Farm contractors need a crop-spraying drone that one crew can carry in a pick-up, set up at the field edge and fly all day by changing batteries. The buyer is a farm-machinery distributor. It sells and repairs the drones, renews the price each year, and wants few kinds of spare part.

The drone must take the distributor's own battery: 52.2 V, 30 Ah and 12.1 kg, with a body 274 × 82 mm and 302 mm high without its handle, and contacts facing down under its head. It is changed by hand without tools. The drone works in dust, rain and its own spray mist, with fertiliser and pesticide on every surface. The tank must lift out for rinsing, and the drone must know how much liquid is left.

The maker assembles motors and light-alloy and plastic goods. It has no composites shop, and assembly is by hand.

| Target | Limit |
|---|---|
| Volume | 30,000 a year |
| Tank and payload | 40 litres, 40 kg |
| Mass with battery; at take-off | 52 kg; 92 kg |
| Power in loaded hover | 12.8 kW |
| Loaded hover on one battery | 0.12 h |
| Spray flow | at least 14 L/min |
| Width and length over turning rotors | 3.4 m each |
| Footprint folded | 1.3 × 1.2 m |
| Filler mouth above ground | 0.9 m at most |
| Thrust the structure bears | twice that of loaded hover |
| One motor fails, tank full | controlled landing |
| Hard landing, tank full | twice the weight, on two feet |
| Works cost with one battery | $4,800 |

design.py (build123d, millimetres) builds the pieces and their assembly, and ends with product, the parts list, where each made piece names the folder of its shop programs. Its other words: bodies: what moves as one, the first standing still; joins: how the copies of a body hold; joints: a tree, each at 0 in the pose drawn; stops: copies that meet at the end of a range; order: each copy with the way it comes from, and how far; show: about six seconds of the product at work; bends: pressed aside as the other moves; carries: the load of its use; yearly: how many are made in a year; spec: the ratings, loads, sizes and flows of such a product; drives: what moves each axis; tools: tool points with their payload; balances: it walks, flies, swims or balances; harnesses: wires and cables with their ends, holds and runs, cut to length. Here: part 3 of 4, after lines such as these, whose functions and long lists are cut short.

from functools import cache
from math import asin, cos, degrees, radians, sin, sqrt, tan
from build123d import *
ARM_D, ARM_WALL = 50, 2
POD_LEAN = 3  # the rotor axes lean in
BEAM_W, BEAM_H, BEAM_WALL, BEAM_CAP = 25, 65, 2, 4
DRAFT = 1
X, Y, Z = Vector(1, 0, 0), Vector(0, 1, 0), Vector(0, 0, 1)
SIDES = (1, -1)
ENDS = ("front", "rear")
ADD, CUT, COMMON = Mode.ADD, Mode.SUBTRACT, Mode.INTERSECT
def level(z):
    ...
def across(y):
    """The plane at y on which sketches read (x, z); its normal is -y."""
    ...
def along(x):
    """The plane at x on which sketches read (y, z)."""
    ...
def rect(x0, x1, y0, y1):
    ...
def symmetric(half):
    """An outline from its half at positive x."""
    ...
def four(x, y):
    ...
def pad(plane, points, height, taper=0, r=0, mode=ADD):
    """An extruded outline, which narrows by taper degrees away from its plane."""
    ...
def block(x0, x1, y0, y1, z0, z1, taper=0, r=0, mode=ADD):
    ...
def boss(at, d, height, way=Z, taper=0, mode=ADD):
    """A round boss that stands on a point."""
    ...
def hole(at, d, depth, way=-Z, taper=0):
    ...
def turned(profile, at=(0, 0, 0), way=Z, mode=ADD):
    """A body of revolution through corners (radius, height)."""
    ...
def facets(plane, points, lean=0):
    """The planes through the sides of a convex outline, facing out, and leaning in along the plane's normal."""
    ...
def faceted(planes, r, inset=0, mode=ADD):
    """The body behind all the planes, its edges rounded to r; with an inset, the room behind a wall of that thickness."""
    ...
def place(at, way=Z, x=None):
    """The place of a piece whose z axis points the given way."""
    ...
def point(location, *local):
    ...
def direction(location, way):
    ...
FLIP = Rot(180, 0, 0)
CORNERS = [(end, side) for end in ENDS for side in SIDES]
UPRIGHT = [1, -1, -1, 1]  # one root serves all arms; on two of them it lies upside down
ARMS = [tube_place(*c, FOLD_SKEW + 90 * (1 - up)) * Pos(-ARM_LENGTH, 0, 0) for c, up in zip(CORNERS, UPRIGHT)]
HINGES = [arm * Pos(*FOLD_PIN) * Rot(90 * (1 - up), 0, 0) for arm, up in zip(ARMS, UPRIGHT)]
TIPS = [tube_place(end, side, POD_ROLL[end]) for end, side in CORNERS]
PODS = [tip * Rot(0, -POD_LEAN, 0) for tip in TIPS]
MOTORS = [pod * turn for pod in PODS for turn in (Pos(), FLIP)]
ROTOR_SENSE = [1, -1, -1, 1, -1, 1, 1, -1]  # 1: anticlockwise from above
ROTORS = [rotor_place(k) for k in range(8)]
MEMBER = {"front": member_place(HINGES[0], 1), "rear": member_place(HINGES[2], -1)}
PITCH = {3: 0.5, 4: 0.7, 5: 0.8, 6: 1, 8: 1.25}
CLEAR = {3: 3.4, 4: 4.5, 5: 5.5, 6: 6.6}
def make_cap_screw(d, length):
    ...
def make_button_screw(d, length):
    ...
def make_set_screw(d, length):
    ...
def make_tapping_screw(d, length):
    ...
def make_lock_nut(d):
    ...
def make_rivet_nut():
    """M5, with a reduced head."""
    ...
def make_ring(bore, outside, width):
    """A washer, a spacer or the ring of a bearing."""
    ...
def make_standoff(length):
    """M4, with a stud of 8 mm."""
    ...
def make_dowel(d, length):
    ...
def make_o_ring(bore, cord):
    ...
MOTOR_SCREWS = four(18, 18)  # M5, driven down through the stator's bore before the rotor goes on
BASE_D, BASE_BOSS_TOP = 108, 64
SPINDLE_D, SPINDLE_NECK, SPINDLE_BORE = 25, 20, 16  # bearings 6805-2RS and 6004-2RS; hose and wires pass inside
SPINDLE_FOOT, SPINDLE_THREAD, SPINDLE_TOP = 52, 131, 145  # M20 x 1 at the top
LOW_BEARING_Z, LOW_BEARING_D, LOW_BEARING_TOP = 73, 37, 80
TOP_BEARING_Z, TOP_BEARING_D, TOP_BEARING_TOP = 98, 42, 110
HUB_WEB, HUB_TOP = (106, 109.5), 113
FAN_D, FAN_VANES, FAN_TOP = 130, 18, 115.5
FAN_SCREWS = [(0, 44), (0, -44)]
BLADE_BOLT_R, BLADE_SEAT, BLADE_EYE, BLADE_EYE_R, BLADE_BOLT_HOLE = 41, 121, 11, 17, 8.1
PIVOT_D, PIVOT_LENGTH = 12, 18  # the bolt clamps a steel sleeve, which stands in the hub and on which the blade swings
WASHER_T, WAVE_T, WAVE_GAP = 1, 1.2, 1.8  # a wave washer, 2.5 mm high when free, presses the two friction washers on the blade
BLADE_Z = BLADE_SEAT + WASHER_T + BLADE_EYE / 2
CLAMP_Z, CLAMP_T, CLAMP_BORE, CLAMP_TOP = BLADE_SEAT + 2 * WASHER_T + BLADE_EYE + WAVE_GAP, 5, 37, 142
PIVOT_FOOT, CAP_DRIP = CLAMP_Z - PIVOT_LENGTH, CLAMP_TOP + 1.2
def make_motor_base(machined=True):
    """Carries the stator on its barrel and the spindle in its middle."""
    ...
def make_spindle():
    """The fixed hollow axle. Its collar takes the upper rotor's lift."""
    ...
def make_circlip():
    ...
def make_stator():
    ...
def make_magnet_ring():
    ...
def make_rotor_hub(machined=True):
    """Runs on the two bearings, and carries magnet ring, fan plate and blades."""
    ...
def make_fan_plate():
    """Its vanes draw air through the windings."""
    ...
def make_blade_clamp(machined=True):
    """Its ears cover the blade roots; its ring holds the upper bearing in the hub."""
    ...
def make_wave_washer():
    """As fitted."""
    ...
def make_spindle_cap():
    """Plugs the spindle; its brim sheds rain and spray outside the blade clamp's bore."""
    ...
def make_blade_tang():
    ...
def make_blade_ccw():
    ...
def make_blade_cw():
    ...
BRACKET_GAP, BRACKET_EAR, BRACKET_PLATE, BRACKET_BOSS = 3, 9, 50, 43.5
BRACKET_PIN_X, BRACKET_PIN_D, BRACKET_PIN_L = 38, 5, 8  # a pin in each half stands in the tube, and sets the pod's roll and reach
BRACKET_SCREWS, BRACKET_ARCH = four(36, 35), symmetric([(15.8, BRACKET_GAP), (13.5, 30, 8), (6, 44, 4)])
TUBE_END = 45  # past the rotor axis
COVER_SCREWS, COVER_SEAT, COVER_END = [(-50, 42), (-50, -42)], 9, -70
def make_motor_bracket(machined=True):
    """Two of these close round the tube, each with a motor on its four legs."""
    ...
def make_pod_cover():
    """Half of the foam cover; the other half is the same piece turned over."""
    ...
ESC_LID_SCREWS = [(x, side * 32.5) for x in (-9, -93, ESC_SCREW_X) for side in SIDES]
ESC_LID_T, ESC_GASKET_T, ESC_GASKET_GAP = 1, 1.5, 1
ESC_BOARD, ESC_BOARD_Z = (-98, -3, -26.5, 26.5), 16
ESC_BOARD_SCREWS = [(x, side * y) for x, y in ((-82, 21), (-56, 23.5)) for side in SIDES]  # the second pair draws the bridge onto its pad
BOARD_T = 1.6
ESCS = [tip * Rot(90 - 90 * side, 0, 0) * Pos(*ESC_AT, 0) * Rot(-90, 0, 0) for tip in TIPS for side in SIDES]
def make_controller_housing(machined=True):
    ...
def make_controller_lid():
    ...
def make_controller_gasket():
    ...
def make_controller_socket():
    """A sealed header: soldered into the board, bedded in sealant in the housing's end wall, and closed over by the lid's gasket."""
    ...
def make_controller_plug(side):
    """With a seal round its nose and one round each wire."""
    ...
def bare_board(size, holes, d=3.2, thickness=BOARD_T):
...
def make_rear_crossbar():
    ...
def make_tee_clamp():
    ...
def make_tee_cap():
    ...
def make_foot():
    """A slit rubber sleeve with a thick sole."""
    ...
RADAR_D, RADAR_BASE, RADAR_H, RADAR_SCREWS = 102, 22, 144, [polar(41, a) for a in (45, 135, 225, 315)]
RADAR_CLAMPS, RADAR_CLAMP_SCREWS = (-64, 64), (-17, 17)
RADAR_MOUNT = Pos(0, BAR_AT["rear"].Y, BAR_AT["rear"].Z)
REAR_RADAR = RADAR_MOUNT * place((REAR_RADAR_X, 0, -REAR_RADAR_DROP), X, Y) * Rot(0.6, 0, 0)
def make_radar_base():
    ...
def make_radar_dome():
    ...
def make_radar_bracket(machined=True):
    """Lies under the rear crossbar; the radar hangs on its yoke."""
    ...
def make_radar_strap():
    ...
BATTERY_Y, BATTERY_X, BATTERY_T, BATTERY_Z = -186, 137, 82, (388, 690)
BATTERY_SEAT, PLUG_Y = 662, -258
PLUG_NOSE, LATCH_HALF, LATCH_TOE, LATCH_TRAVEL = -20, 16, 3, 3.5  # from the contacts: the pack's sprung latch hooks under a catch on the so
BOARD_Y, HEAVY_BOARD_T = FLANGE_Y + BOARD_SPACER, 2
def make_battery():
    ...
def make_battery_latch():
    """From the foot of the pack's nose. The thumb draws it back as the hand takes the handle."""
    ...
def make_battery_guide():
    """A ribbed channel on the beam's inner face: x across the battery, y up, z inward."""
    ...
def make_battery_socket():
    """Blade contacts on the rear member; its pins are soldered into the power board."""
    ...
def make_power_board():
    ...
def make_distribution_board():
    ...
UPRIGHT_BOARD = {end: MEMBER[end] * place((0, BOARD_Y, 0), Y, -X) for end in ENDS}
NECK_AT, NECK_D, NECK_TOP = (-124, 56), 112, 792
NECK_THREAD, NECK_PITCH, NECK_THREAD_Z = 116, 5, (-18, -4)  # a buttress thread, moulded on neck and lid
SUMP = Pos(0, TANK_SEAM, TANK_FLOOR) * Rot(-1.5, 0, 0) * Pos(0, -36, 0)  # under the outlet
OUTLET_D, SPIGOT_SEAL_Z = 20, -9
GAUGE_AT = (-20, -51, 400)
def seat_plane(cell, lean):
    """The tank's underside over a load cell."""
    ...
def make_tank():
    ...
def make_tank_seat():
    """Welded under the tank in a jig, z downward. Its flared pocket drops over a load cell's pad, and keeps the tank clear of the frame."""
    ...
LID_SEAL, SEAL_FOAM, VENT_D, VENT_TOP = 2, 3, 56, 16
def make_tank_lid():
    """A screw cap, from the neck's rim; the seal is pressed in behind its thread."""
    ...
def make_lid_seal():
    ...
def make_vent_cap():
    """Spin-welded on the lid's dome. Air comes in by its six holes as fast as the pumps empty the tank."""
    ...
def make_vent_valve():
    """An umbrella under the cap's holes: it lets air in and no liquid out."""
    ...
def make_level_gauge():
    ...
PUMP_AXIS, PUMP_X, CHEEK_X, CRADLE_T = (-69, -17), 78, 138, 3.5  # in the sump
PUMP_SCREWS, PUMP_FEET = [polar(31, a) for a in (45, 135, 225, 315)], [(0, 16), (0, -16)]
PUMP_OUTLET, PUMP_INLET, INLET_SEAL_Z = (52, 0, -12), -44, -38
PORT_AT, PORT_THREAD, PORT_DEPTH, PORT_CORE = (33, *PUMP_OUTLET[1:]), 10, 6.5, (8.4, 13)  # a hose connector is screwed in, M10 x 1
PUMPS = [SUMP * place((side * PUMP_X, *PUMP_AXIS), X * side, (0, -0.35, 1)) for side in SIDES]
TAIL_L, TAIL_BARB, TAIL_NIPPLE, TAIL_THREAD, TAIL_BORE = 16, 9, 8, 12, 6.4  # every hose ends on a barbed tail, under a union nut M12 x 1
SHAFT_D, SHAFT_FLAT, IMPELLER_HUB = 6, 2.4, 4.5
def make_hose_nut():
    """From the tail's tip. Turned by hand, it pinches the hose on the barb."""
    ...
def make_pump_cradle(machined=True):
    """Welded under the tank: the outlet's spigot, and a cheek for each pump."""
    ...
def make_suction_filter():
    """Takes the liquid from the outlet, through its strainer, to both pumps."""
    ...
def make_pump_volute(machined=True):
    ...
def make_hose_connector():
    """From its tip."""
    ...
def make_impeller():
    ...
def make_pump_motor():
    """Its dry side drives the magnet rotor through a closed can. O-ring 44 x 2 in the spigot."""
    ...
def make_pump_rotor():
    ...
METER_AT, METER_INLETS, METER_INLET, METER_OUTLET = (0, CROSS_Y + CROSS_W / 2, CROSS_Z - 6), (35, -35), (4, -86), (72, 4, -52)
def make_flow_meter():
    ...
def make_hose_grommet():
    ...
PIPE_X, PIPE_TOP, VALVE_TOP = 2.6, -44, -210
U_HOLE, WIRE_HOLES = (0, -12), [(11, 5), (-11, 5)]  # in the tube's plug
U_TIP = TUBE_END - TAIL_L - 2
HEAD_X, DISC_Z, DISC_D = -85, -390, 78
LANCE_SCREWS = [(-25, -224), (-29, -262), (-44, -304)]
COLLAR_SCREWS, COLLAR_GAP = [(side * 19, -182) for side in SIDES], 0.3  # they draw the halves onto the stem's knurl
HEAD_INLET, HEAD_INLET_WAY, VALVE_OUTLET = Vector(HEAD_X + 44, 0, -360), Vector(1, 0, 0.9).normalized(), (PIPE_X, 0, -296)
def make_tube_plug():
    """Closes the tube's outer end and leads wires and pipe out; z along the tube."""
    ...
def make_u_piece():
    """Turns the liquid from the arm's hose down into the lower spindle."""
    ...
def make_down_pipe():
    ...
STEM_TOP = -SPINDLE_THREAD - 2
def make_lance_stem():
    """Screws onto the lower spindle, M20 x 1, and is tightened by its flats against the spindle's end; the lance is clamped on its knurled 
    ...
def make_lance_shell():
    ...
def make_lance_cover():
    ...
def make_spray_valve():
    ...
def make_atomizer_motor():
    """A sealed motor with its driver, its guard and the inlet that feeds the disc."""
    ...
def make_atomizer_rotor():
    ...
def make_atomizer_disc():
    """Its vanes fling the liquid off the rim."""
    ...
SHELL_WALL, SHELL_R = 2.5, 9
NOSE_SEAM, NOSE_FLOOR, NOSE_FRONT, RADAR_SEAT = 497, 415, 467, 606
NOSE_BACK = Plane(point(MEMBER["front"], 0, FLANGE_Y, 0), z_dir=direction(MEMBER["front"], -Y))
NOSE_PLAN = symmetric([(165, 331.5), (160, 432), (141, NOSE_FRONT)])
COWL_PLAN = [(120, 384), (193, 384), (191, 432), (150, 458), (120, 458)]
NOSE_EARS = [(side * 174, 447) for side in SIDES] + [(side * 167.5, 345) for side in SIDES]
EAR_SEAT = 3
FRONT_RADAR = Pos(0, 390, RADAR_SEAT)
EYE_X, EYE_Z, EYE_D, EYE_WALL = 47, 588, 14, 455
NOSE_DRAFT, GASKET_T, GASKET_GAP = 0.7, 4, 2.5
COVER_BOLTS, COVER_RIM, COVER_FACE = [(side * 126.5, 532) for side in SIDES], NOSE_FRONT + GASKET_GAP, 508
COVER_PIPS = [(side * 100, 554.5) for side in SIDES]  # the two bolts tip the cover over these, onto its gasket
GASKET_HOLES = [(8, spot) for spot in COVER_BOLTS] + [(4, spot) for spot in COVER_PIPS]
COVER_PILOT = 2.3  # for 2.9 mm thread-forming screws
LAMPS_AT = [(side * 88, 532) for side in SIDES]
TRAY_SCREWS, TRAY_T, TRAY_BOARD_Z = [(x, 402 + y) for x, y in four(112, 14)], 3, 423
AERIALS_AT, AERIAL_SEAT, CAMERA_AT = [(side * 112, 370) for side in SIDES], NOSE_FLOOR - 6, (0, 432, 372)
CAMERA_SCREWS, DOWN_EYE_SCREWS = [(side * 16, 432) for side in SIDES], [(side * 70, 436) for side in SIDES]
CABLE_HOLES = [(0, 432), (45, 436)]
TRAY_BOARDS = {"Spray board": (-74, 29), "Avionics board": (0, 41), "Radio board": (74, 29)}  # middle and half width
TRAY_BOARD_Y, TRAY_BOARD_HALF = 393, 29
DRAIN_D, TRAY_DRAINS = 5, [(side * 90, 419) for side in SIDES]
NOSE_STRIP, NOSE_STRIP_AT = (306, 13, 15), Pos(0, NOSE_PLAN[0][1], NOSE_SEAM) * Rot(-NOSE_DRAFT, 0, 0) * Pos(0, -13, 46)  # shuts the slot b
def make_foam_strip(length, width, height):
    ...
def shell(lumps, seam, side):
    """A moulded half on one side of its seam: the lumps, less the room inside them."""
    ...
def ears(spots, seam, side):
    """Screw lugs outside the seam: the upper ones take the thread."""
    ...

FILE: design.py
def cowls(side):
    """The two bulges from which the front arms' harnesses leave."""
    ends = [Plane((0, 0, NOSE_SEAM + 34), z_dir=Z), Plane((0, 0, NOSE_SEAM - 30), z_dir=-Z)]
    return [facets(level(NOSE_SEAM), [(hand * x, y) for x, y in COWL_PLAN], side * 3) + ends for hand in SIDES]


def nose_windows(side, front, cowl):
    block(-116, 116, NOSE_FRONT - 8, NOSE_FRONT + 8, NOSE_SEAM, NOSE_SEAM + side * front, 3, mode=CUT)
    for hand in SIDES:
        block(hand * 164, hand * 187, 378, 391, NOSE_SEAM, NOSE_SEAM + side * cowl, 2, mode=CUT)


def nose_face(z):
    """The y of the nose's front, which leans back above and below the seam."""
    return NOSE_FRONT - abs(z - NOSE_SEAM) * tan(radians(NOSE_DRAFT))


@cache
def make_nose_hood(machined=True):
    main = facets(level(NOSE_SEAM), NOSE_PLAN, NOSE_DRAFT) + facets(Plane.YZ, [(300, 470), (300, 603), (428, 586), (480, 556), (480, 470)])
    main += facets(Plane.XZ, symmetric([(180, 460), (180, 540), (125, 612)]))
    plinth = facets(level(EYE_Z), symmetric([(60, 335.5), (66, EYE_WALL)]), 1.5) + [level(RADAR_SEAT), Plane((0, 0, 548), z_dir=-Z)]
    with BuildPart() as hood:
        shell([main, plinth, *cowls(1)], NOSE_SEAM, 1)
        nose_windows(1, 52, 24)
        block(-153, 153, 325, 338, NOSE_SEAM, 548, DRAFT, mode=CUT)  # open to the front member
        ears(NOSE_EARS, NOSE_SEAM, 1)
        hole(FRONT_RADAR.position, 58, 4, taper=3)
        for x, y in RADAR_SCREWS:
            hole(point(FRONT_RADAR, x, y, 0), CLEAR[4], 4)
        for x, z in COVER_BOLTS:  # posts for the front cover's screws
            with BuildPart():
                block(x - 4.2, x + 4.2, NOSE_FRONT - 6.8, NOSE_FRONT, 580, z - 8, 0.6)
                faceted(main, SHELL_R, 1, COMMON)
        if machined:
            for x, z in COVER_BOLTS:
                hole((x, NOSE_FRONT + 1, z), COVER_PILOT, 9, -Y)
            for side in SIDES:
                hole((side * EYE_X, EYE_WALL + 2, EYE_Z), EYE_D, 7, -Y)
    return hood.part


@cache
def make_nose_tub(machined=True):
    main = facets(level(NOSE_SEAM), [(x, 300 if y < 340 else y) for x, y in NOSE_PLAN], -NOSE_DRAFT) + [NOSE_BACK]
    main += facets(Plane.XZ, symmetric([(130, NOSE_FLOOR), (180, 485), (180, 530)]))
    with BuildPart() as tub:
        shell([main, *cowls(-1)], NOSE_SEAM, -1)
        nose_windows(-1, 66, 6)
        ears(NOSE_EARS, NOSE_SEAM, -1)
        block(-106, 106, 360, 444, NOSE_FLOOR + 3, NOSE_FLOOR - 1, 3, 4, CUT)  # the tray closes this
        for x, y in TRAY_SCREWS:
            hole((x, y, NOSE_FLOOR + 3), CLEAR[3], 4)
        for x, y in AERIALS_AT:
            hole((x, y, NOSE_FLOOR + 3), CLEAR[6], 4)
        if machined:
            for x, z in NOSE_SCREWS:
                hole(point(MEMBER["front"], x, FLANGE_Y, z), CLEAR[4], 4, -NOSE_BACK.z_dir)
    return tub.part


COVER_OUTLINE = symmetric([(121, 422), (138.5, 450), (138.5, 545), (123, 560.5)])


@cache
def make_front_cover():
    planes = facets(across(COVER_RIM), COVER_OUTLINE, -3) + facets(Plane.YZ, [(440, 380), (440, 580), (COVER_FACE, 550), (COVER_FACE, 505), (474, 400)])
    planes += facets(Plane.XY, symmetric([(160, 430), (160, 470), (108, 520)]))
    with BuildPart() as cover:
        faceted(planes, SHELL_R)
        with BuildPart(mode=CUT):
            faceted(planes, SHELL_R, SHELL_WALL)
            for x, z in COVER_BOLTS:
                hole((x, 520, z), 14.5, 60, -Y, DRAFT)
            for x, z in COVER_PIPS:
                pad(across(500), rect(x - 2, x + 2, z - 2.4, z + 8), 40, 0.6, mode=CUT)
        pad(along(-200), [(400, 380), *[(nose_face(z) + GASKET_GAP, z) for z in (380, NOSE_SEAM, 600)], (400, 600)], 400, mode=CUT)
        for x, z in COVER_BOLTS:
            boss((x, COVER_RIM + 1, z), 7.5, COVER_RIM + 0.96 - nose_face(z), -Y, 3)  # limits the gasket's squeeze
            hole((x, 520, z), 9.5, 517 - COVER_RIM, -Y, DRAFT)
            hole((x, NOSE_FRONT - 1, z), CLEAR[3], 7, Y)
        for x, z in COVER_PIPS:
            boss((x, COVER_RIM, z), 3, COVER_RIM - 0.02 - nose_face(z), -Y, 3)
        for x, z in LAMPS_AT:
            pad(across(COVER_FACE), rect(x - 21, x + 21, z - 10, z + 10), 3, 3, 9, CUT)
    return cover.part


GASKET_OUT, GASKET_IN = [(x, z, SHELL_R) for x, z in COVER_OUTLINE], symmetric([(115, 431, 4), (115, 548, 4)])


@cache
def make_cover_gasket():
    with BuildPart() as gasket:
        pad(Plane.XY, GASKET_OUT, GASKET_T)
        pad(Plane.XY, GASKET_IN, GASKET_T, mode=CUT)
        for d, (x, z) in GASKET_HOLES:
            hole((x, z, 0), d, GASKET_T, Z)
    return gasket.part


@cache
def make_headlamp():
    with BuildPart() as lamp:
        pad(across(0), rect(-24, 24, -13, 13), -2, r=12)
        pad(across(0), rect(-20.7, 20.7, -9.7, 9.7), 14, r=9)
        for side in SIDES:
            turned([(0, 2), (9.5, 2), (9.5, 4), (8, 4), (8, 3), (0, 5)], (side * 11, 0, 0), Y)
    return lamp.part


@cache
def make_stereo_camera():
    with BuildPart() as camera:
        pad(across(-2.8), rect(-55, 55, -8, 8), 14, r=3)
        for side in SIDES:
            turned([(0, -4), (EYE_D / 2 - 0.05, -4), (EYE_D / 2 - 0.05, 4), (5, 4), (4, 2), (0, 2.6)], (side * EYE_X, 0, 0), Y)
    return camera.part


@cache
def make_down_camera():
    """The stereo pair that looks ahead and down; from the tray's underside."""
    with BuildPart() as camera:
        pad(Plane.XY, symmetric([(30, 452), (32, 428), (90, 428), (126, 455), (126, 480), (100, 480), (85, 464)]), -12, r=3)
        for side in SIDES:
            turned([(0, -4), (11, -4), (11, 13, 2), (7, 13), (6, 11), (0, 12)], (side * 112, 472, -12), (0, 1, -1))
        for x, y in DOWN_EYE_SCREWS:
            hole((x, y, 0), 3, 8)
    return camera.part


CAMERA_DROP = NOSE_FLOOR - TRAY_T - CAMERA_AT[2]


@cache
def make_camera_gimbal():
    with BuildPart() as yoke:
        block(-28, 28, -16, 16, CAMERA_DROP, CAMERA_DROP - 9, r=6)
        for side in SIDES:
            pad(along(side * 19), [(-13, CAMERA_DROP - 4), (-15, -15, 14), (15, -15, 14), (13, CAMERA_DROP - 4)], side * 8)
        hole((-24, 0, 0), 8.1, 48, X)
        for x, y in CAMERA_SCREWS:
            hole((x, y - CAMERA_AT[1], CAMERA_DROP), 3, 8)
    return yoke.part


@cache
def make_pilot_camera():
    with BuildPart() as camera:
        turned([(0, -23.9), (4, -23.9), (4, -18.5), (22, -18.5, 8), (22, 18.5, 8), (4, 18.5), (4, 23.9), (0, 23.9)], way=X)
        turned([(0, 10), (10, 10), (10, 27), (8, 27), (7, 25), (0, 26)], way=Y)
    return camera.part


@cache
def make_aerial():
    with BuildPart() as aerial:
        turned([(0, 11), (3, 11), (3, 0), (6, 0), (6, -9), (0, -9)])
        turned([(0, 0), (4, 0), (3, 66, 2), (0, 66)], (0, 0, -7), (0, -0.15, -1))
    return aerial.part


def tray_board_holes(name):
    return four(TRAY_BOARDS[name][1] - 4.5, TRAY_BOARD_HALF - 4.5)[:: 1 if name == "Avionics board" else 2]


TRAY_POSTS = [(TRAY_BOARDS[name][0] + x, TRAY_BOARD_Y + y) for name in TRAY_BOARDS for x, y in tray_board_holes(name)]


def tray_board_size(name):
    return -TRAY_BOARDS[name][1], TRAY_BOARDS[name][1], -TRAY_BOARD_HALF, TRAY_BOARD_HALF


@cache
def make_avionics_board():
    return bare_board(tray_board_size("Avionics board"), tray_board_holes("Avionics board"))


@cache
def make_spray_board():
    return bare_board(tray_board_size("Spray board"), tray_board_holes("Spray board"))


@cache
def make_radio_board():
    return bare_board(tray_board_size("Radio board"), tray_board_holes("Radio board"))

@cache
def make_avionics_tray(machined=True):
    """The nose's finned floor, which carries and cools three boards."""
    under = NOSE_FLOOR - TRAY_T
    with BuildPart() as tray:
        block(-121, 121, 353, 452, NOSE_FLOOR, under, 1.5, 8)
        for x in range(-96, 97, 12):
            block(x - 1.2, x + 1.2, 358, 412, under, under - 7, 2.5)
        for x, y in TRAY_POSTS:
            boss((x, y, NOSE_FLOOR), 7, TRAY_BOARD_Z - NOSE_FLOOR, taper=2)
        for x, y in TRAY_SCREWS:
            boss((x, y, under), 7, 3, -Z, 3)
        for x, y in AERIALS_AT:
            boss((x, y, under), 12.6, under - AERIAL_SEAT, -Z, 3)
        for x, y in CABLE_HOLES:
            hole((x, y, NOSE_FLOOR), 12, TRAY_T, taper=3)
        for x, y in TRAY_DRAINS:
            hole((x, y, NOSE_FLOOR), DRAIN_D, TRAY_T, taper=3)
        for x, y in CAMERA_SCREWS + DOWN_EYE_SCREWS:
            hole((x, y, NOSE_FLOOR), 3.7, TRAY_T, taper=3)
        if machined:
            for x, y in TRAY_POSTS:
                hole((x, y, TRAY_BOARD_Z), 3, 6)
                hole((x, y, TRAY_BOARD_Z), 2.5, 8)
            for x, y in TRAY_SCREWS:
                hole((x, y, NOSE_FLOOR), 3, TRAY_T + 3)
            for x, y in AERIALS_AT:
                hole((x, y, NOSE_FLOOR), 6, NOSE_FLOOR - AERIAL_SEAT)
    return tray.part


# ---------------------------------------------------------------- rear shell, in the rear member
TAIL_SEAM, VALLEY_Z = -FLANGE_Z, 680
TAIL_PLAN = symmetric([(177, -8), (177, 112), (122, 185)])
TAIL_EARS = [(side * x, y) for side in SIDES for x, y in ((84, 188.5), (180.5, 100))]
FROM_FLOOR = MEMBER["rear"].inverse()
ANTENNAS = [Pos(side * 152, -288, 697) for side in SIDES]
PLUG_NOTCH = round(point(FROM_FLOOR, 0, PLUG_Y - 31, VALLEY_Z).Y)
KEEL_DRAIN = (80, 96)
SOCKET_STRIP, SOCKET_STRIP_AT = (116, 13, 22), Pos(0, PLUG_Y - 45, VALLEY_Z - SHELL_WALL - 22)  # squeezed by 30% on the battery socket, it shuts the notch off from the board


def upright(planes):
    """Planes of the standing drone, as the rear member sees them."""
    return [Plane(FROM_FLOOR * plane.location) for plane in planes]


@cache
def rear_hood_body(inset=0):
    """The hood's outside; with its wall as inset, the room under it."""
    main = facets(level(TAIL_SEAM), TAIL_PLAN, 0.7) + upright(facets(Plane.YZ, [(-200, 500), (-200, 684), (-390, 692), (-413, 670), (-437, 500)]))
    main += upright(facets(Plane.XZ, symmetric([(200, 490), (200, 644), (140, 700)])))
    valley = upright([Plane((0, 0, VALLEY_Z), z_dir=-Z), *[Plane((side * 66, 0, VALLEY_Z), z_dir=(side * 0.6, 0, -1)) for side in SIDES]])
    back = Plane((0, -409, 670), x_dir=X, z_dir=(0, 170, -24))  # the valley runs on down the back, between two raised bands
    flute = upright([back, *[Plane(back.origin + X * side * 70, z_dir=back.z_dir + X * side * 0.6) for side in SIDES]])
    with BuildPart() as body:
        faceted(main, 14, inset)
        faceted(valley, 5, -inset, CUT)
        faceted(flute, 5, -inset, CUT)
        for antenna in ANTENNAS:
            own = FROM_FLOOR * antenna
            with BuildPart():
                turned([(0, -inset), (21.5 - 0.8 * inset, -inset), (30.5 - inset, -40), (0, -40)], own.position, direction(own, Z))
                pad(level(TAIL_SEAM), rect(inset - 176.7, 176.7 - inset, -5, 120), 160, 0.7, mode=COMMON)
        split(bisect_by=level(TAIL_SEAM), keep=Keep.TOP)
    return body.part


@cache
def make_rear_hood(machined=True):
    with BuildPart() as hood:
        add(rear_hood_body())
        add(rear_hood_body(SHELL_WALL), mode=CUT)
        pad(along(-200), [(-20, -40), (FLANGE_Y + 4, -40), (FLANGE_Y + 2, FLANGE_Z + 2), (-20, FLANGE_Z + 2)], 400, mode=CUT)  # over the member
        for x, z in HOOD_SCREWS:  # a ribbed tab for each screw
            with BuildPart():
                pad(along(x - 15), [(-9, 100), (-9, z - 8), (HOOD_SEAT - 0.1, z - 8), (HOOD_SEAT + 0.8, 100)], 30)
                for side in SIDES:
                    with BuildPart():
                        block(x + side * 9 - 2, x + side * 9 + 2, -9, 70, 100, z - 8, 0.55)
                        pad(along(x - 14), [(-9, 100), (-9, z - 8), (2, z - 8), (3, FLANGE_Z + 2), (60, 66), (61, 100)], 28, mode=COMMON)
                add(rear_hood_body(), mode=COMMON)
            if machined:
                hole((x, HOOD_SEAT + 1, z), CLEAR[5], 5, -Y)
        for side in SIDES:  # for the arms' harnesses
            pad(along(side * 150), [(30, -40), (90, -40), (88, 24, 10), (30, 24)], side * 50, mode=CUT)
        block(-73, 73, -30, PLUG_NOTCH, FLANGE_Z, 100, DRAFT, 6, CUT)  # for the battery's plug
        for x, y in TAIL_EARS[::2]:
            block(x - 6, x + 6, y - 5, y + 5, TAIL_SEAM, TAIL_SEAM + 11, DRAFT, 1.5)
            block(x - 10, x + 10, y - 5.2, y + 4, TAIL_SEAM, TAIL_SEAM + 2.5, DRAFT)
            for side in SIDES:  # a guard on each side of the lug
                block(x + side * 9, x + side * 11.5, y - 5.5, y + 4.5, TAIL_SEAM, TAIL_SEAM + 20, DRAFT)
        ears(TAIL_EARS, TAIL_SEAM, 1)
        for antenna in ANTENNAS:
            hole(point(FROM_FLOOR * antenna, 0, 0, -1) - Z * 4, 9.5, 8, Z, DRAFT)
    return hood.part


@cache
def make_rear_tub():
    top = level(TAIL_SEAM + 30)
    pan = facets(level(TAIL_SEAM), [(x, max(y, 70)) for x, y in TAIL_PLAN], -2) + [top, Plane((0, 0, TAIL_SEAM - 12), z_dir=-Z)]
    keel = facets(Plane.YZ, [(42, -20), (183.5, -20), (183, -44), (115, -106), (78, -112)]) + facets(Plane.XZ, symmetric([(108, -120), (124, -10)]))
    with BuildPart() as tub:
        shell([pan, keel], TAIL_SEAM, -1)
        ledge = Plane(flange_place(0, FLANGE_SCREW_Y, -1))
        pad(ledge, rect(-84, 84, -12, 28.5), 3, 3, 4)
        for x in TAIL_SCREWS:
            hole(ledge.origin + X * x + Z, CLEAR[4] + 0.2, 6)
        ears(TAIL_EARS, TAIL_SEAM, -1)
        slope = Plane((0, 149, -75), x_dir=X, z_dir=(0, 62, -68))
        for offset_y, half in ((-18, 78), (0, 45), (18, 78)):  # ribs across the underside
            pad(slope, rect(-half, half, offset_y - 3, offset_y + 3), 1.6, 48)
        for side in SIDES:
            pad(slope, rect(side * 33, side * 39, -13, 13), 1.3, 48)
            hole((side * KEEL_DRAIN[0], KEEL_DRAIN[1], -115), DRAIN_D, 12, Z, DRAFT)
    return tub.part


@cache
def make_antenna():
    with BuildPart() as antenna:
        turned([(0, -13), (4, -13), (4, 0), (18.5, 0), (17.5, 32, 4), (0, 32)])
    return antenna.part


# ---------------------------------------------------------------- places of the copies
BOTH = (Pos(), FLIP)
BLADE_BOLTS = [rotor * Rot(0, 0, angle) * Pos(BLADE_BOLT_R, 0, 0) for rotor in ROTORS for angle in (0, 180)]
BLADES = [bolt * Pos(0, 0, BLADE_Z) * BOTH[b // 2 % 2] for b, bolt in enumerate(BLADE_BOLTS)]
HOLDERS = [tip * turn for tip in TIPS for turn in BOTH]
ESC_BOARDS = [esc * Pos(0, 0, ESC_BOARD_Z) * FLIP for esc in ESCS]
LANCES = PODS[2:]
HEADS = [pod * Pos(HEAD_X, 0, 0) for pod in LANCES]
STRAPS = [RADAR_MOUNT * Pos(x, 0, 0) for x in RADAR_CLAMPS]
GROMMETS = [MEMBER["rear"] * Pos(-side * GROMMET_AT[0], WEB_Y, GROMMET_AT[1]) for side in SIDES]
SENSORS = [arm * Pos(*SENSOR_AT) * Rot(90 - 90 * up, 0, 0) * Pos(0, 0, -LUG_IN) for arm, up in zip(ARMS, UPRIGHT)]
LEAD_BUSHES = [*[cell * Pos(CELL_LEAD, 0, -0.2) for cell in CELLS[:2]], MEMBER["front"] * Pos(CELL_LEAD, FLANGE_SCREW_Y, FLANGE_Z - 0.6)]
NECK = Pos(*NECK_AT, NECK_TOP)
LOCKS = [arm * place((LOCK_SEAT, LOCK_Y, 0), X, Z) for arm in ARMS]
SADDLE_RISE = BRACKET_PIN_X * tan(radians(POD_LEAN))
TANK_SEATS = [seat_plane(cell, lean).location for cell, lean in zip(CELLS, (-1, -1, 1))]
HOSE_ENDS = [end for n, side in enumerate(SIDES) for end in (  # along the liquid's way, right and then left
    PUMPS[n] * place(PUMP_OUTLET, X), Pos(METER_AT) * place((METER_INLETS[n], *METER_INLET), -Z), Pos(METER_AT) * place((side * METER_OUTLET[0], *METER_OUTLET[1:]), X * side),
    TIPS[n + 2] * place((U_TIP, *U_HOLE), -X), LANCES[n] * place(VALVE_OUTLET, -Z), LANCES[n] * place(HEAD_INLET, HEAD_INLET_WAY))]
TRAY_PLACES = {name: Pos(x, TRAY_BOARD_Y, TRAY_BOARD_Z) for name, (x, _) in TRAY_BOARDS.items()}
TRAY_UNDER = NOSE_FLOOR - TRAY_T
SOCKET_R, YOKE_T = 16.62, 3.85  # where the bolts bear

if __name__ == "__main__":
    assembly = Compound(children=[
        MEMBER["front"] * make_front_member(),  # Front member-1
        MEMBER["rear"] * make_rear_member(),  # Rear member-1
        beam_place(1) * make_right_beam(),  # Right beam-1
        beam_place(-1) * make_left_beam(),  # Left beam-1
        *[beam_place(side) * place((0, BEAM_BUNG_Y, 0), -Y, X) * make_beam_bung() for side in SIDES],  # Beam bung
        *[MEMBER[end] * place((side * TOWARD_TANK[end] * BEAM_OUT, y, z), X * side * TOWARD_TANK[end]) * make_button_screw(6, 8) for end, side in CORNERS for y, z in tab_screws(end)],  # Beam screw
        *[MEMBER[end] * place((side * TOWARD_TANK[end] * (BEAM_OUT + 1), y, z), -X * side * TOWARD_TANK[end]) * make_dowel(TAB_DOWEL, 10) for end, side in CORNERS for y, z in tab_dowels(end)],  # Beam dowel
        Pos(0, CROSS_Y, CROSS_Z) * make_middle_member(),  # Middle member-1
        *[place((side * BEAM_OUT, CROSS_Y, CROSS_Z + z), -X * side) * make_ring(5.3, CROSS_SLEEVE, BEAM_W - BEAM_WALL) for side in SIDES for z in CROSS_PORTS],  # Middle sleeve
        *[place((side * BEAM_OUT, CROSS_Y, CROSS_Z + z), X * side) * make_button_screw(5, 35) for side in SIDES for z in CROSS_PORTS],  # Middle screw
        *[p * make_arm_cradle() for p in CRADLES],  # Arm cradle
        *[p * place((CRADLE_SEAT + CRADLE_FOOT, 0, z), X) * make_button_screw(5, 16) for p in CRADLES for z in CRADLE_SCREWS],  # Cradle screw
        *[p * place((BEAM_OUT - CRADLE_X, 0, z), X) * make_rivet_nut() for p in CRADLES for z in CRADLE_SCREWS],  # Cradle nut
        *[p * turn * Pos(0, 0, LUG_SEAT) * make_hinge_bush() for p in HINGES for turn in BOTH],  # Hinge bush
        *[p * Pos(*CATCH, -25) * make_dowel(LATCH_PIN_D, 50) for p in ARMS],  # Catch pin
        *[p * make_latch_sensor() for p in SENSORS],  # Latch sensor
        *[p * place(CRADLE_CATCH - Y * 10, Y) * make_dowel(CATCH_CORD, 20) for p in CRADLES],  # Cradle catch
        *[p * FLIP * make_ring(5, LEAD_HOLE + 0.3, 5) for p in LEAD_BUSHES],  # Lead bush
        beam_place(-1) * Pos(SPRAY_HOLE_AT) * make_ring(13, SPRAY_HOLE + 0.3, BEAM_CAP),  # Spray cable bush-1
        *[p * make_load_cell() for p in CELLS],  # Load cell
        *[p * Pos(0, 0, CELL_PAD + SEAT_FLOOR) * FLIP * make_cell_pad() for p in TANK_SEATS],  # Cell pad
        *[p * Pos(x, 0, CELL_EAR) * make_button_screw(4, 10) for p in CELLS for x in CELL_SCREWS],  # Cell screw

        *[p * make_landing_loop() for p in LOOPS],  # Landing loop
        LEGS[0] * make_front_right_socket(),  # Front right socket-1
        LEGS[1] * make_front_left_socket(),  # Front left socket-1
        LEGS[2] * make_rear_right_socket(),  # Rear right socket-1
        LEGS[3] * make_rear_left_socket(),  # Rear left socket-1
        *[LEGS[k] * socket_seat(k, x) * Pos(0, 0, SOCKET_PLATE) * make_cap_screw(5, 16) for k in range(4) for x in SOCKET_SCREWS[CORNERS[k][0]]],  # Socket screw
        *[p * place((0, SOCKET_R, LEG_BOLT), Y) * make_cap_screw(5, 40) for p in LEGS],  # Leg bolt
        *[p * place((0, -SOCKET_R, LEG_BOLT), -Y) * make_lock_nut(5) for p in LEGS],  # Leg nut
        Pos(0, BAR_AT["front"].Y, BAR_AT["front"].Z) * make_front_crossbar(),  # Front crossbar-1
        RADAR_MOUNT * make_rear_crossbar(),  # Rear crossbar-1
        *[p * make_tee_clamp() for p in TEES],  # Tee clamp
        *[p * make_tee_cap() for p in TEES],  # Tee cap
        *[p * Pos(x, y, TEE_SEAT) * make_tapping_screw(3.5, 13) for p in TEES for x, y in TEE_SCREWS],  # Tee screw
        *[p * place((0, y + FOOT_W / 2, FOOT_H), -Y, X) * make_foot() for p in LOOPS for y in FOOT_Y],  # Foot

        *[p * make_arm_root() for p in ARMS],  # Arm root
        ARMS[0] * make_arm_tube(0),  # Front right arm tube-1
        ARMS[1] * make_arm_tube(1),  # Front left arm tube-1
        ARMS[2] * make_arm_tube(2),  # Rear right arm tube-1
        ARMS[3] * make_arm_tube(3),  # Rear left arm tube-1
        *[p * turn * Pos(TUBE_SCREW_X, 0, SLEEVE_D / 2) * make_button_screw(4, 6) for p in ARMS for turn in BOTH],  # Tube screw
        *[p * make_hinge_pin() for p in HINGES],  # Hinge pin
        *[p * FLIP * Pos(0, 0, FORK_SEAT) * make_ring(8.4, 16, 1.6) for p in HINGES],  # Hinge washer
        *[p * FLIP * Pos(0, 0, FORK_SEAT + 1.6) * make_lock_nut(8) for p in HINGES],  # Hinge nut
        *[p * place((LUG_STOP + 8, y, z), X) * make_set_screw(6, 8) for p in ARMS for y, z in STOP_SCREWS],  # Stop screw
        *[p * Pos(*LEVER_PIN) * make_latch_lever() for p in ARMS],  # Latch lever
        *[p * Pos(*LEVER_PIN, -10) * make_dowel(LATCH_PIN_D, 20) for p in ARMS],  # Lever pin
        *[p * Pos(*HOOK_PIN) * make_latch_hook() for p in ARMS],  # Latch hook
        *[p * Pos(*HOOK_PIN, -13) * make_dowel(LATCH_PIN_D, 26) for p in ARMS],  # Hook pin
        *[p * make_lock_barrel() for p in LOCKS],  # Lock barrel
        *[p * make_lock_bolt() for p in LOCKS],  # Lock bolt
        *[p * place((HOOK_PIN[0], LEVER_SENSOR_FACE, 0), -Y) * make_dowel(LEVER_SENSOR_D, LEVER_SENSOR_L) for p in ARMS],  # Lever sensor
        *[p * place((x, 0, 0), X, Y) * make_tube_bung() for p in TIPS for x in BUNG_X],  # Tube bung
        *[p * place((TUBE_END, 0, 0), X, Y) * make_tube_plug() for p in TIPS],  # Tube plug

        *[p * Rot(0, angle, 0) * make_motor_bracket() for p in PODS for angle in (0, 180)],  # Motor bracket
        *[p * place((-BRACKET_PIN_X, 0, SADDLE_RISE + side * (ARM_D / 2 + 4)), -Z * side) * make_dowel(BRACKET_PIN_D, BRACKET_PIN_L) for p in PODS for side in SIDES],  # Bracket pin
        *[p * Pos(x, y, BRACKET_EAR) * make_cap_screw(5, 25) for p in PODS for x, y in BRACKET_SCREWS],  # Bracket screw
        *[p * Pos(x, y, -BRACKET_EAR) * FLIP * make_lock_nut(5) for p in PODS for x, y in BRACKET_SCREWS],  # Bracket nut
        *[p * turn * make_pod_cover() for p in PODS for turn in BOTH],  # Pod cover
        *[p * place((x, COVER_SEAT, z), Y) * make_button_screw(4, 25) for p in PODS for x, z in COVER_SCREWS],  # Pod screw
        *[p * place((x, -COVER_SEAT, z), -Y) * make_lock_nut(4) for p in PODS for x, z in COVER_SCREWS],  # Pod nut

        *[p * make_motor_base() for p in MOTORS],  # Motor base
        *[p * Pos(x, y, BASE_BOSS_TOP) * make_cap_screw(5, 20) for p in MOTORS for x, y in MOTOR_SCREWS],  # Motor screw
        *[p * make_spindle() for p in MOTORS],  # Spindle
        *[p * make_stator() for p in MOTORS],  # Stator
        *[p * Pos(0, 0, LOW_BEARING_Z) * make_ring(SPINDLE_D, 28.8, 7) for p in MOTORS],  # Base bearing inner ring
        *[p * Pos(0, 0, LOW_BEARING_Z) * make_ring(28.9, LOW_BEARING_D, 7) for p in ROTORS],  # Base bearing outer ring
        *[p * Pos(0, 0, LOW_BEARING_TOP) * make_ring(35, LOW_BEARING_D - 0.1, TOP_BEARING_Z - LOW_BEARING_TOP) for p in ROTORS],  # Bearing spacer
        *[p * Pos(0, 0, LOW_BEARING_TOP) * make_ring(SPINDLE_D + 0.2, 28, TOP_BEARING_Z - LOW_BEARING_TOP) for p in MOTORS],  # Inner spacer
        *[p * Pos(0, 0, TOP_BEARING_Z) * make_ring(SPINDLE_NECK, 27, 12) for p in MOTORS],  # Hub bearing inner ring
        *[p * Pos(0, 0, TOP_BEARING_Z) * make_ring(27.1, TOP_BEARING_D, 12) for p in ROTORS],  # Hub bearing outer ring
        *[p * Pos(0, 0, TOP_BEARING_TOP) * make_circlip() for p in MOTORS],  # Circlip
        *[MOTORS[m] * make_spindle_cap() for m in (0, 1, 2, 3, 4, 6)],  # Spindle cap
        *[p * make_rotor_hub() for p in ROTORS],  # Rotor hub
        *[p * make_magnet_ring() for p in ROTORS],  # Magnet ring
        *[p * make_fan_plate() for p in ROTORS],  # Fan plate
        *[p * Pos(x, y, FAN_TOP) * make_button_screw(3, 8) for p in ROTORS for x, y in FAN_SCREWS],  # Fan screw
        *[p * make_blade_clamp() for p in ROTORS],  # Blade clamp
        *[p * Pos(0, 0, CLAMP_Z + CLAMP_T) * make_button_screw(8, 35) for p in BLADE_BOLTS],  # Blade bolt
        *[p * Pos(0, 0, PIVOT_FOOT) * make_ring(BLADE_BOLT_HOLE, PIVOT_D, PIVOT_LENGTH) for p in BLADE_BOLTS],  # Blade sleeve
        *[p * Pos(0, 0, z) * make_ring(PIVOT_D + 0.2, 24, WASHER_T) for p in BLADE_BOLTS for z in (BLADE_SEAT, BLADE_Z + BLADE_EYE / 2)],  # Friction washer
        *[p * Pos(0, 0, CLAMP_Z - WAVE_GAP) * make_wave_washer() for p in BLADE_BOLTS],  # Wave washer
        *[p * make_blade_ccw() for b, p in enumerate(BLADES) if ROTOR_SENSE[b // 2] > 0],  # Blade CCW
        *[p * make_blade_cw() for b, p in enumerate(BLADES) if ROTOR_SENSE[b // 2] < 0],  # Blade CW
        *[p * make_blade_tang() for p in BLADES],  # Blade tang

        *[p * make_controller_housing() for p in ESCS],  # Controller housing
        *[p * make_thermal_pad() for p in ESCS],  # Thermal pad
        *[p * make_controller_board() for p in ESC_BOARDS],  # Controller board
        *[p * Pos(x, y, BOARD_T) * make_button_screw(3, 6) for p in ESC_BOARDS for x, y in ESC_BOARD_SCREWS],  # Controller board screw
        *[p * make_controller_socket() for p in ESCS],  # Controller socket
        *[p * make_controller_plug(1) for p in ESCS],  # Supply plug
        *[p * make_controller_plug(-1) for p in ESCS],  # Motor plug
        *[p * Pos(0, 0, -ESC_GASKET_GAP) * make_controller_gasket() for p in ESCS],  # Controller gasket
        *[p * Pos(0, 0, -ESC_GASKET_GAP) * make_controller_lid() for p in ESCS],  # Controller lid
        *[p * FLIP * Pos(x, y, ESC_LID_T + ESC_GASKET_GAP) * make_button_screw(3, 6) for p in ESCS for x, y in ESC_LID_SCREWS],  # Controller lid screw
        *[p * make_lamp_lens() for p in ESCS[:4]],  # Red lens
        *[p * make_lamp_lens() for p in ESCS[4:]],  # Green lens
        *[p * place((HOLDER_X[0] + 2, 0, 0), X) * make_ring(ARM_D, LINER_D, LINER_LENGTH) for p in TIPS],  # Holder sleeve
        *[p * make_controller_holder() for p in HOLDERS],  # Controller holder
        *[p * Pos(x, y, HOLDER_TOP) * make_button_screw(4, 8) for p in HOLDERS for x, y in HOLDER_SCREWS],  # Holder screw

        *[p * make_u_piece() for p in LANCES],  # U piece
        *[p * Pos(PIPE_X, 0, 0) * make_down_pipe() for p in LANCES],  # Down pipe
        *[p * make_lance_stem() for p in LANCES],  # Lance stem
        *[p * make_lance_shell() for p in LANCES],  # Lance shell
        *[p * make_lance_cover() for p in LANCES],  # Lance cover
        *[p * place((x, -3, z), -Y) * make_tapping_screw(3.5, 13) for p in LANCES for x, z in LANCE_SCREWS],  # Lance screw
        *[p * place((x, -4, z), -Y) * make_tapping_screw(3.5, 13) for p in LANCES for x, z in COLLAR_SCREWS],  # Collar screw
        *[p * Pos(PIPE_X, 0, 0) * make_spray_valve() for p in LANCES],  # Spray valve
        *[p * make_atomizer_motor() for p in HEADS],  # Atomizer motor
        *[p * make_atomizer_rotor() for p in HEADS],  # Atomizer rotor
        *[p * make_atomizer_disc() for p in HEADS],  # Atomizer disc
        *[p * Pos(0, 0, DISC_Z - 2.5) * FLIP * make_lock_nut(4) for p in HEADS],  # Disc nut

        Pos() * make_tank(),  # Tank-1
        *[p * make_tank_seat() for p in TANK_SEATS],  # Tank seat
        NECK * make_tank_lid(),  # Tank lid-1
        NECK * Pos(0, 0, LID_SEAL - SEAL_FOAM) * make_lid_seal(),  # Lid seal-1
        NECK * Pos(0, 0, VENT_TOP) * make_vent_cap(),  # Vent cap-1
        NECK * Pos(0, 0, VENT_TOP) * make_vent_valve(),  # Vent valve-1
        Pos(GAUGE_AT) * make_level_gauge(),  # Level gauge-1
        SUMP * make_pump_cradle(),  # Pump cradle-1
        SUMP * make_suction_filter(),  # Suction filter-1
        SUMP * Pos(0, 0, SPIGOT_SEAL_Z) * make_o_ring(25, 2),  # Spigot seal-1
        *[p * make_pump_volute() for p in PUMPS],  # Pump volute
        *[p * make_hose_connector() for p in HOSE_ENDS[::6]],  # Hose connector
        *[p * make_impeller() for p in PUMPS],  # Impeller
        *[p * make_pump_motor() for p in PUMPS],  # Pump motor
        *[p * make_pump_rotor() for p in PUMPS],  # Pump rotor
        *[p * Pos(0, 0, -3) * make_o_ring(44, 2) for p in PUMPS],  # Pump seal
        *[p * Pos(0, 0, INLET_SEAL_Z) * make_o_ring(20, 2) for p in PUMPS],  # Inlet seal
        *[p * Pos(0, 0, -7 - IMPELLER_HUB) * FLIP * make_lock_nut(4) for p in PUMPS],  # Impeller nut
        *[p * FLIP * Pos(x, y, 4) * make_cap_screw(3, 10) for p in PUMPS for x, y in PUMP_SCREWS],  # Volute screw
        *[p * Pos(x, y, CHEEK_X + 4 - PUMP_X) * make_button_screw(4, 12) for p in PUMPS for x, y in PUMP_FEET],  # Pump screw
        Pos(METER_AT) * make_flow_meter(),  # Flow meter-1
        *[Pos(METER_AT) * place((x, 3, 0), Y) * make_tapping_screw(3.5, 9.5) for x in METER_SCREWS],  # Meter screw
        *[p * make_hose_grommet() for p in GROMMETS],  # Hose grommet
        *[p * make_hose_nut() for p in HOSE_ENDS],  # Hose nut

        Pos(0, BATTERY_Y, 0) * make_battery(),  # Battery-1
        Pos(0, PLUG_Y + PLUG_NOSE, BATTERY_SEAT) * make_battery_latch(),  # Battery latch-1
        *[place((side * BEAM_IN, BATTERY_Y, 0), -X * side, -Y * side) * make_battery_guide() for side in SIDES],  # Battery guide
        *[place((side * BEAM_IN, y, z), -X * side) * make_rivet_nut() for side in SIDES for y, z in GUIDE_SCREWS],  # Guide nut
        *[place((side * (BEAM_IN - GUIDE_FLOOR), y, z), -X * side) * make_button_screw(5, 16) for side in SIDES for y, z in GUIDE_SCREWS],  # Guide screw
        MEMBER["rear"] * make_battery_socket(),  # Battery socket-1
        *[MEMBER["rear"] * flange_place(x, FLANGE_SCREW_Y, 1) * Pos(0, 0, CELL_EAR) * make_cap_screw(4, 12) for x in TOP_SCREWS["rear"]],  # Battery socket screw
        UPRIGHT_BOARD["rear"] * make_power_board(),  # Power board-1
        UPRIGHT_BOARD["front"] * make_distribution_board(),  # Distribution board-1
        *[UPRIGHT_BOARD[end] * Pos(x, y, -BOARD_SPACER) * make_standoff(BOARD_SPACER) for end in ENDS for x, y in BOARD_POSTS],  # Board spacer
        *[UPRIGHT_BOARD[end] * Pos(x, y, HEAVY_BOARD_T) * make_button_screw(4, 8) for end in ENDS for x, y in BOARD_POSTS[:2]],  # Spacer screw
        *[UPRIGHT_BOARD[end] * Pos(x, y, HEAVY_BOARD_T) * make_standoff(40) for end, side in CORNERS for x, y in [BOARD_POSTS[2 + (side != TOWARD_TANK[end])]]],  # Tie post
        MEMBER["rear"] * make_rear_hood(),  # Rear hood-1
        SOCKET_STRIP_AT * make_foam_strip(*SOCKET_STRIP),  # Socket strip-1
        MEMBER["rear"] * make_rear_tub(),  # Rear tub-1
        *[MEMBER["rear"] * flange_place(x, FLANGE_SCREW_Y, -1) * Pos(0, 0, 3) * make_button_screw(4, 10) for x in TAIL_SCREWS],  # Rear tub screw
        *[MEMBER["rear"] * Pos(x, y, TAIL_SEAM - EAR_SEAT) * FLIP * make_tapping_screw(3.5, 13) for x, y in TAIL_EARS],  # Rear hood screw
        *[MEMBER["rear"] * place((x, HOOD_SEAT - SHELL_WALL - 0.02, z), -Y) * make_button_screw(5, 8) for x, z in HOOD_SCREWS],  # Hood bolt
        *[p * make_antenna() for p in ANTENNAS],  # Satellite antenna
        *[p * FLIP * Pos(0, 0, SHELL_WALL) * make_lock_nut(8) for p in ANTENNAS],  # Antenna nut

        *[p * make_radar_base() for p in (FRONT_RADAR, REAR_RADAR)],  # Radar base
        *[p * make_radar_dome() for p in (FRONT_RADAR, REAR_RADAR)],  # Radar dome
        *[FRONT_RADAR * FLIP * Pos(x, y, SHELL_WALL) * make_button_screw(4, 10) for x, y in RADAR_SCREWS],  # Front radar screw
        *[REAR_RADAR * Pos(x, y, -YOKE_T) * FLIP * make_cap_screw(4, 12) for x, y in RADAR_SCREWS[:2]],  # Rear radar screw
        RADAR_MOUNT * make_radar_bracket(),  # Radar bracket-1
        *[p * make_radar_strap() for p in STRAPS],  # Radar strap
        *[p * Pos(0, y, TEE_SEAT) * make_tapping_screw(3.5, 13) for p in STRAPS for y in RADAR_CLAMP_SCREWS],  # Strap screw

        Pos() * make_nose_tub(),  # Nose tub-1
        *[MEMBER["front"] * place((x, FLANGE_Y + SHELL_WALL, z), Y) * make_button_screw(4, 10) for x, z in NOSE_SCREWS],  # Nose tub screw
        Pos() * make_nose_hood(),  # Nose hood-1
        NOSE_STRIP_AT * make_foam_strip(*NOSE_STRIP),  # Nose strip-1
        *[Pos(x, y, NOSE_SEAM - EAR_SEAT) * FLIP * make_tapping_screw(3.5, 13) for x, y in NOSE_EARS],  # Nose hood screw
        Pos() * make_front_cover(),  # Front cover-1
        across(COVER_RIM).location * make_cover_gasket(),  # Cover gasket-1
        *[place((x, COVER_RIM + 3, z), Y) * make_tapping_screw(2.9, 13) for x, z in COVER_BOLTS],  # Front cover screw
        *[Pos(x, COVER_FACE, z) * make_headlamp() for x, z in LAMPS_AT],  # Headlamp
        Pos(0, EYE_WALL, EYE_Z) * make_stereo_camera(),  # Stereo camera-1
        Pos() * make_avionics_tray(),  # Avionics tray-1
        *[Pos(x, y, NOSE_FLOOR + SHELL_WALL) * make_button_screw(3, 8) for x, y in TRAY_SCREWS],  # Tray screw
        TRAY_PLACES["Spray board"] * make_spray_board(),  # Spray board-1
        TRAY_PLACES["Avionics board"] * make_avionics_board(),  # Avionics board-1
        TRAY_PLACES["Radio board"] * make_radio_board(),  # Radio board-1
        *[Pos(x, y, TRAY_BOARD_Z + BOARD_T) * make_button_screw(3, 6) for x, y in TRAY_POSTS],  # Tray board screw
        Pos(0, 0, TRAY_UNDER) * make_down_camera(),  # Down camera-1
        Pos(CAMERA_AT) * make_camera_gimbal(),  # Camera gimbal-1
        Pos(CAMERA_AT) * make_pilot_camera(),  # Pilot camera-1
        *[Pos(x, y, NOSE_FLOOR) * make_button_screw(3, 8) for x, y in CAMERA_SCREWS + DOWN_EYE_SCREWS],  # Camera screw
        *[Pos(x, y, AERIAL_SEAT) * make_aerial() for x, y in AERIALS_AT],  # Aerial
    ])


# ---------------------------------------------------------------- pieces
BLACK_PAINT, BLACK_METAL, BLACK, GREY, FOAM = "#1d1e20 paint", "#232427 anodised", "#1f2022 plastic", "#807f7b plastic", "#333436 plastic"
DIE_CAST, NYLON = "aluminium A380", "PA6-GF30"


def made(material, finish, *names, **more):
    return {name: {"folder": name.lower().replace(" ", "_"), "material": material, "finish": finish, **more} for name in names}


def stock(size, *names):
    return {name: {"bought": size} for name in names}


def unit(name, sold_as, material, finish, grams, *threads, **more):
    return {name: {"bought": sold_as, "material": material, "finish": finish, "grams": grams, **({"threads": threads} if threads else {}), **more}}


def thread(d, at, start, end, male=False, pitch=None):
    return {"male": male, "d": d, "pitch": pitch or PITCH[d], "from": (*at, start), "to": (*at, end)}


def tail_thread(tip, way):
    return {"male": True, "d": TAIL_THREAD, "pitch": 1, "from": Vector(tip) - way * (TAIL_NIPPLE + 0.5), "to": Vector(tip) - way * TAIL_L}


ARM_NAMES = [f"{end} {hand}" for end in ENDS for hand in ("right", "left")]
TUBES = [f"{name.capitalize()} arm tube" for name in ARM_NAMES]
BATTERY = "lithium battery 14S 52.2 V 30 Ah with protection, thermistors, output switch and sprung latch"
PLUNGER = "spring-loaded index plunger M6, bolt 4 mm, stroke 4 mm, 3 to 12 N"
CONNECTOR = "sealed connector set IP67, 100 V: header with latching supply plug (2 + 3 poles) and motor plug (3 poles), 60 A a power contact, 120 A for 30 s"
RADAR, PUMP_DRIVE = "phased array radar 24 GHz, 52 V 18 W", "canned brushless pump motor 52 V 120 W with driver"
ATOMIZER, GIMBAL = "sealed brushless atomizer motor 52 V 100 W with driver and valve output", "pilot camera with brushless tilt motor, 5 V 2 W"
OUTRUNNER, LOAD_CELL = "frameless brushless outrunner motor 100 x 33, 48 rpm/V, 52 V 4000 W", "button load cell 50 kg with a swivel pad, bridge 3.3 V"
RIVET_NUT = "blind rivet nut M5, reduced head, sheet 0.5-3, steel", "zinc steel", "zinc steel", 1.64, thread(5, (0, 0), -6.4, -11.9)
# Screws in metal threads go in with threadlocker, O-rings are FKM, and the boards are dipped in conformal coating.
# The two shells are splash covers that drain: under them the ring terminals are coated with silicone once tight, and the plugs filled with contact grease.
PIECES = {
    **made(DIE_CAST, BLACK_PAINT, "Arm root", "Latch lever", "Motor base", "Controller housing", "Avionics tray",
           "Front right socket", "Front left socket", "Rear right socket", "Rear left socket"),
    **made(DIE_CAST, BLACK_PAINT, "Rotor hub", threads=[thread(8, (side * BLADE_BOLT_R, 0), PIVOT_FOOT, HUB_WEB[0]) for side in SIDES]),
    **made(DIE_CAST, "aluminium", "Motor bracket"),
    **made("aluminium 6063-T6", BLACK_METAL, "Middle member"),
    **made("aluminium 6061-T6", BLACK_METAL, "Front member", "Rear member", "Right beam", "Left beam", "Landing loop", "Front crossbar", "Rear crossbar", "Blade clamp"),
    **made("aluminium 6061-T6", BLACK_METAL, "Lance stem", threads=[thread(SPINDLE_NECK, (0, 0), STEM_TOP, 1.5 - SPINDLE_TOP, pitch=1)]),
    **made("aluminium 7075-T6", BLACK_METAL, "Spindle", threads=[thread(SPINDLE_NECK, (0, 0), SPINDLE_TOP, SPINDLE_THREAD, True, 1)]),
    **made("aluminium 5052-H32", BLACK_METAL, "Controller lid"),
    **made("aluminium 6061-T6", BLACK_METAL, "Blade tang"),  # the anodising parts it from the blade's carbon
    **made("stainless steel 420", BLACK_PAINT, "Latch hook"),
    **made("stainless steel 316", "stainless steel", "Down pipe"),
    **made("stainless steel 420", "stainless steel", "Hinge pin", threads=[thread(8, (0, 0), PIN_TIP, PIN_TIP + PIN_THREAD, True)]),
    **made("PA6-CF40", "#38382c plastic", "Blade CCW", "Blade CW"),  # stiff enough in twist, against flutter
    **made(NYLON, BLACK, "Fan plate", "Controller holder", "Arm cradle", "Tee clamp", "Tee cap", "Radar bracket", "Radar strap", "Battery guide", "Lance shell", "Lance cover"),
    **made("PP-GF30", BLACK, "Pump volute", "Impeller", "Atomizer disc"),
    **made("PP", BLACK, "Tank lid", threads=[thread(NECK_THREAD, (0, 0), *NECK_THREAD_Z, pitch=NECK_PITCH)]),
    **made("PP", BLACK, "Vent cap"),
    **made("HDPE", "#e4e0d5 plastic", "Tank", threads=[thread(NECK_THREAD, NECK_AT, *[NECK_TOP + z for z in reversed(NECK_THREAD_Z)], True, NECK_PITCH)]),
    **made("HDPE", BLACK, "Pump cradle", "Tank seat"),
    **made("ASA", GREY, "Nose hood", "Nose tub", "Front cover", "Rear hood", "Rear tub"),
    **made("PC", "#ff3a30 plastic", "Red lens", folder="lamp_lens"),
    **made("PC", "#35f08a plastic", "Green lens", folder="lamp_lens"),
    **made("foam", FOAM, "Pod cover", "Cover gasket", "Controller gasket", "Lid seal", "Tube bung", "Beam bung"),  # closed-cell: EPP for the covers, EPDM for the rest
    **made("rubber EPDM", "black rubber", "Foot", "Spindle cap", "Tube plug"),
    **made("silicone", "grey rubber", "Thermal pad"),
    **made("FR4", "black plastic", "Controller board", "Power board", "Distribution board", *TRAY_BOARDS),
    **stock("ISO4762 M3x10", "Volute screw"),
    **stock("ISO4762 M4x12", "Battery socket screw", "Rear radar screw"),
    **stock("ISO4762 M5x16", "Socket screw"),
    **stock("ISO4762 M5x20", "Motor screw"),
    **stock("ISO4762 M5x25", "Bracket screw"),
    **stock("ISO4762 M5x40", "Leg bolt"),
    **stock("ISO7380 M3x6", "Controller board screw", "Controller lid screw", "Tray board screw"),
    **stock("ISO7380 M3x8", "Fan screw", "Tray screw", "Camera screw"),
    **stock("ISO7380 M4x10", "Cell screw", "Rear tub screw", "Nose tub screw", "Front radar screw"),
    **stock("ISO7380 M4x8", "Spacer screw", "Holder screw"),
    **stock("ISO7380 M4x12", "Pump screw"),
    **stock("ISO7380 M4x25", "Pod screw"),
    **stock("ISO7380 M4x6", "Tube screw"),
    **stock("ISO7380 M5x8", "Hood bolt"),
    **stock("ISO7380 M5x16", "Cradle screw", "Guide screw"),
    **stock("ISO7380 M5x35", "Middle screw"),
    **stock("ISO7380 M6x8", "Beam screw"),
    **stock("ISO7380 M8x35", "Blade bolt"),
    **stock("ISO4026 M6x8", "Stop screw"),
    **stock("TAPPING 3.5x9.5", "Meter screw"),
    **stock("TAPPING 3.5x13", "Tee screw", "Lance screw", "Collar screw", "Strap screw", "Rear hood screw", "Nose hood screw"),
    **stock("TAPPING 2.9x13", "Front cover screw"),
    **stock("ISO10511 M4", "Pod nut", "Disc nut", "Impeller nut"),
    **stock("ISO7040 M5", "Leg nut", "Bracket nut"),
    **stock("ISO7040 M8", "Hinge nut", "Antenna nut"),
    **stock("ISO7089 M8", "Hinge washer"),
    **stock("BEARING 6805", "Base bearing inner ring", "Base bearing outer ring"),
    **stock("BEARING 6004", "Hub bearing inner ring", "Hub bearing outer ring"),
    **stock("ORING 25x2", "Spigot seal"),
    **stock("ORING 44x2", "Pump seal"),
    **stock("ORING 20x2", "Inlet seal"),
    **unit("Lever pin", "centre-grooved pin ISO 8742 6 x 20, hardened", "stainless steel 420", "stainless steel", 4.3),
    **unit("Hook pin", "grooved pin 6 x 26, grooves 20 long, hardened", "stainless steel 420", "stainless steel", 5.6),
    **unit("Catch pin", "grooved pin ISO 8741 6 x 50, hardened", "stainless steel 420", "stainless steel", 10.8),
    **unit("Beam dowel", "grooved pin ISO 8740 6 x 10", "stainless steel 303", "stainless steel", 2.2),
    **unit("Bracket pin", "grooved pin ISO 8741 5 x 8", "stainless steel 303", "stainless steel", 1.2),
    **unit("Lock barrel", PLUNGER, "stainless steel 303", "stainless steel", 3.5, thread(6, (0, 0), -9, 0, True)),
    **unit("Lock bolt", PLUNGER, "stainless steel 303 with a nylon knob", BLACK, 3),
    **unit("Bearing spacer", "aluminium spacer tube 35 x 36.9 x 18", "aluminium", "aluminium", 5),
    **unit("Inner spacer", "aluminium spacer tube 25.2 x 28 x 18", "aluminium", "aluminium", 5.7),
    **unit("Middle sleeve", "aluminium spacer tube 5.3 x 8 x 23", "aluminium", "aluminium", 1.8),
    **unit("Controller socket", CONNECTOR, "PBT-GF30 and copper", BLACK, 24),
    **unit("Supply plug", CONNECTOR, "PBT-GF30 and copper", BLACK, 9),
    **unit("Motor plug", CONNECTOR, "PBT-GF30 and copper", BLACK, 10),
    **unit("Hose nut", "ribbed union nut M12 x 1 for 10 x 8 hose", "PP", BLACK, 1.2, thread(TAIL_THREAD, (0, 0), 2 - TAIL_L, -6, pitch=1)),
    **unit("Hose connector", "screw-in connector M10 x 1 for 10 x 8 hose, with a sealing ring", "PP", BLACK, 1.6, tail_thread((0, 0, 0), Z),
           thread(PORT_THREAD, (0, 0), *[PORT_AT[0] - PUMP_OUTLET[0] - depth for depth in (0, PORT_DEPTH)], True, 1)),
    **unit("Circlip", "shaft circlip DIN 471 20 x 1.2, groove 19 x 1.3", "spring steel", "blackened spring steel", 1.3, flexible=True),
    **unit("Hinge bush", "flanged composite bush 10 x 12 x 7, flange 18", "mild steel strip with sintered bronze and PTFE lining", "tin-plated steel", 2.9),
    **unit("Friction washer", "plastic washer 12.2 x 24 x 1, nylon", "PA6", BLACK, 0.4),
    **unit("Wave washer", "wave spring washer 13 x 24 x 1.2, 2.5 high when free", "stainless spring steel", "stainless steel", 3),
    **unit("Blade sleeve", "ground stainless steel sleeve 8.1 x 12 x 18", "stainless steel 420", "stainless steel", 8.6),
    **unit("Board spacer", "brass board pillar M4, 20 long, with a stud", "brass", "brass", 7, thread(4, (0, 0), 0, -8, True), thread(4, (0, 0), 20, 12)),
    **unit("Tie post", "brass board pillar M4, 40 long, with a stud", "brass", "brass", 14, thread(4, (0, 0), 0, -8, True)),
    **unit("Cradle nut", *RIVET_NUT),
    **unit("Guide nut", *RIVET_NUT),
    **unit("Lead bush", "rubber cable bush 8 x 5 x 5", "rubber EPDM", "black rubber", 0.2),
    **unit("Spray cable bush", "rubber cable bush 16 x 13 x 4", "rubber EPDM", "black rubber", 0.4),
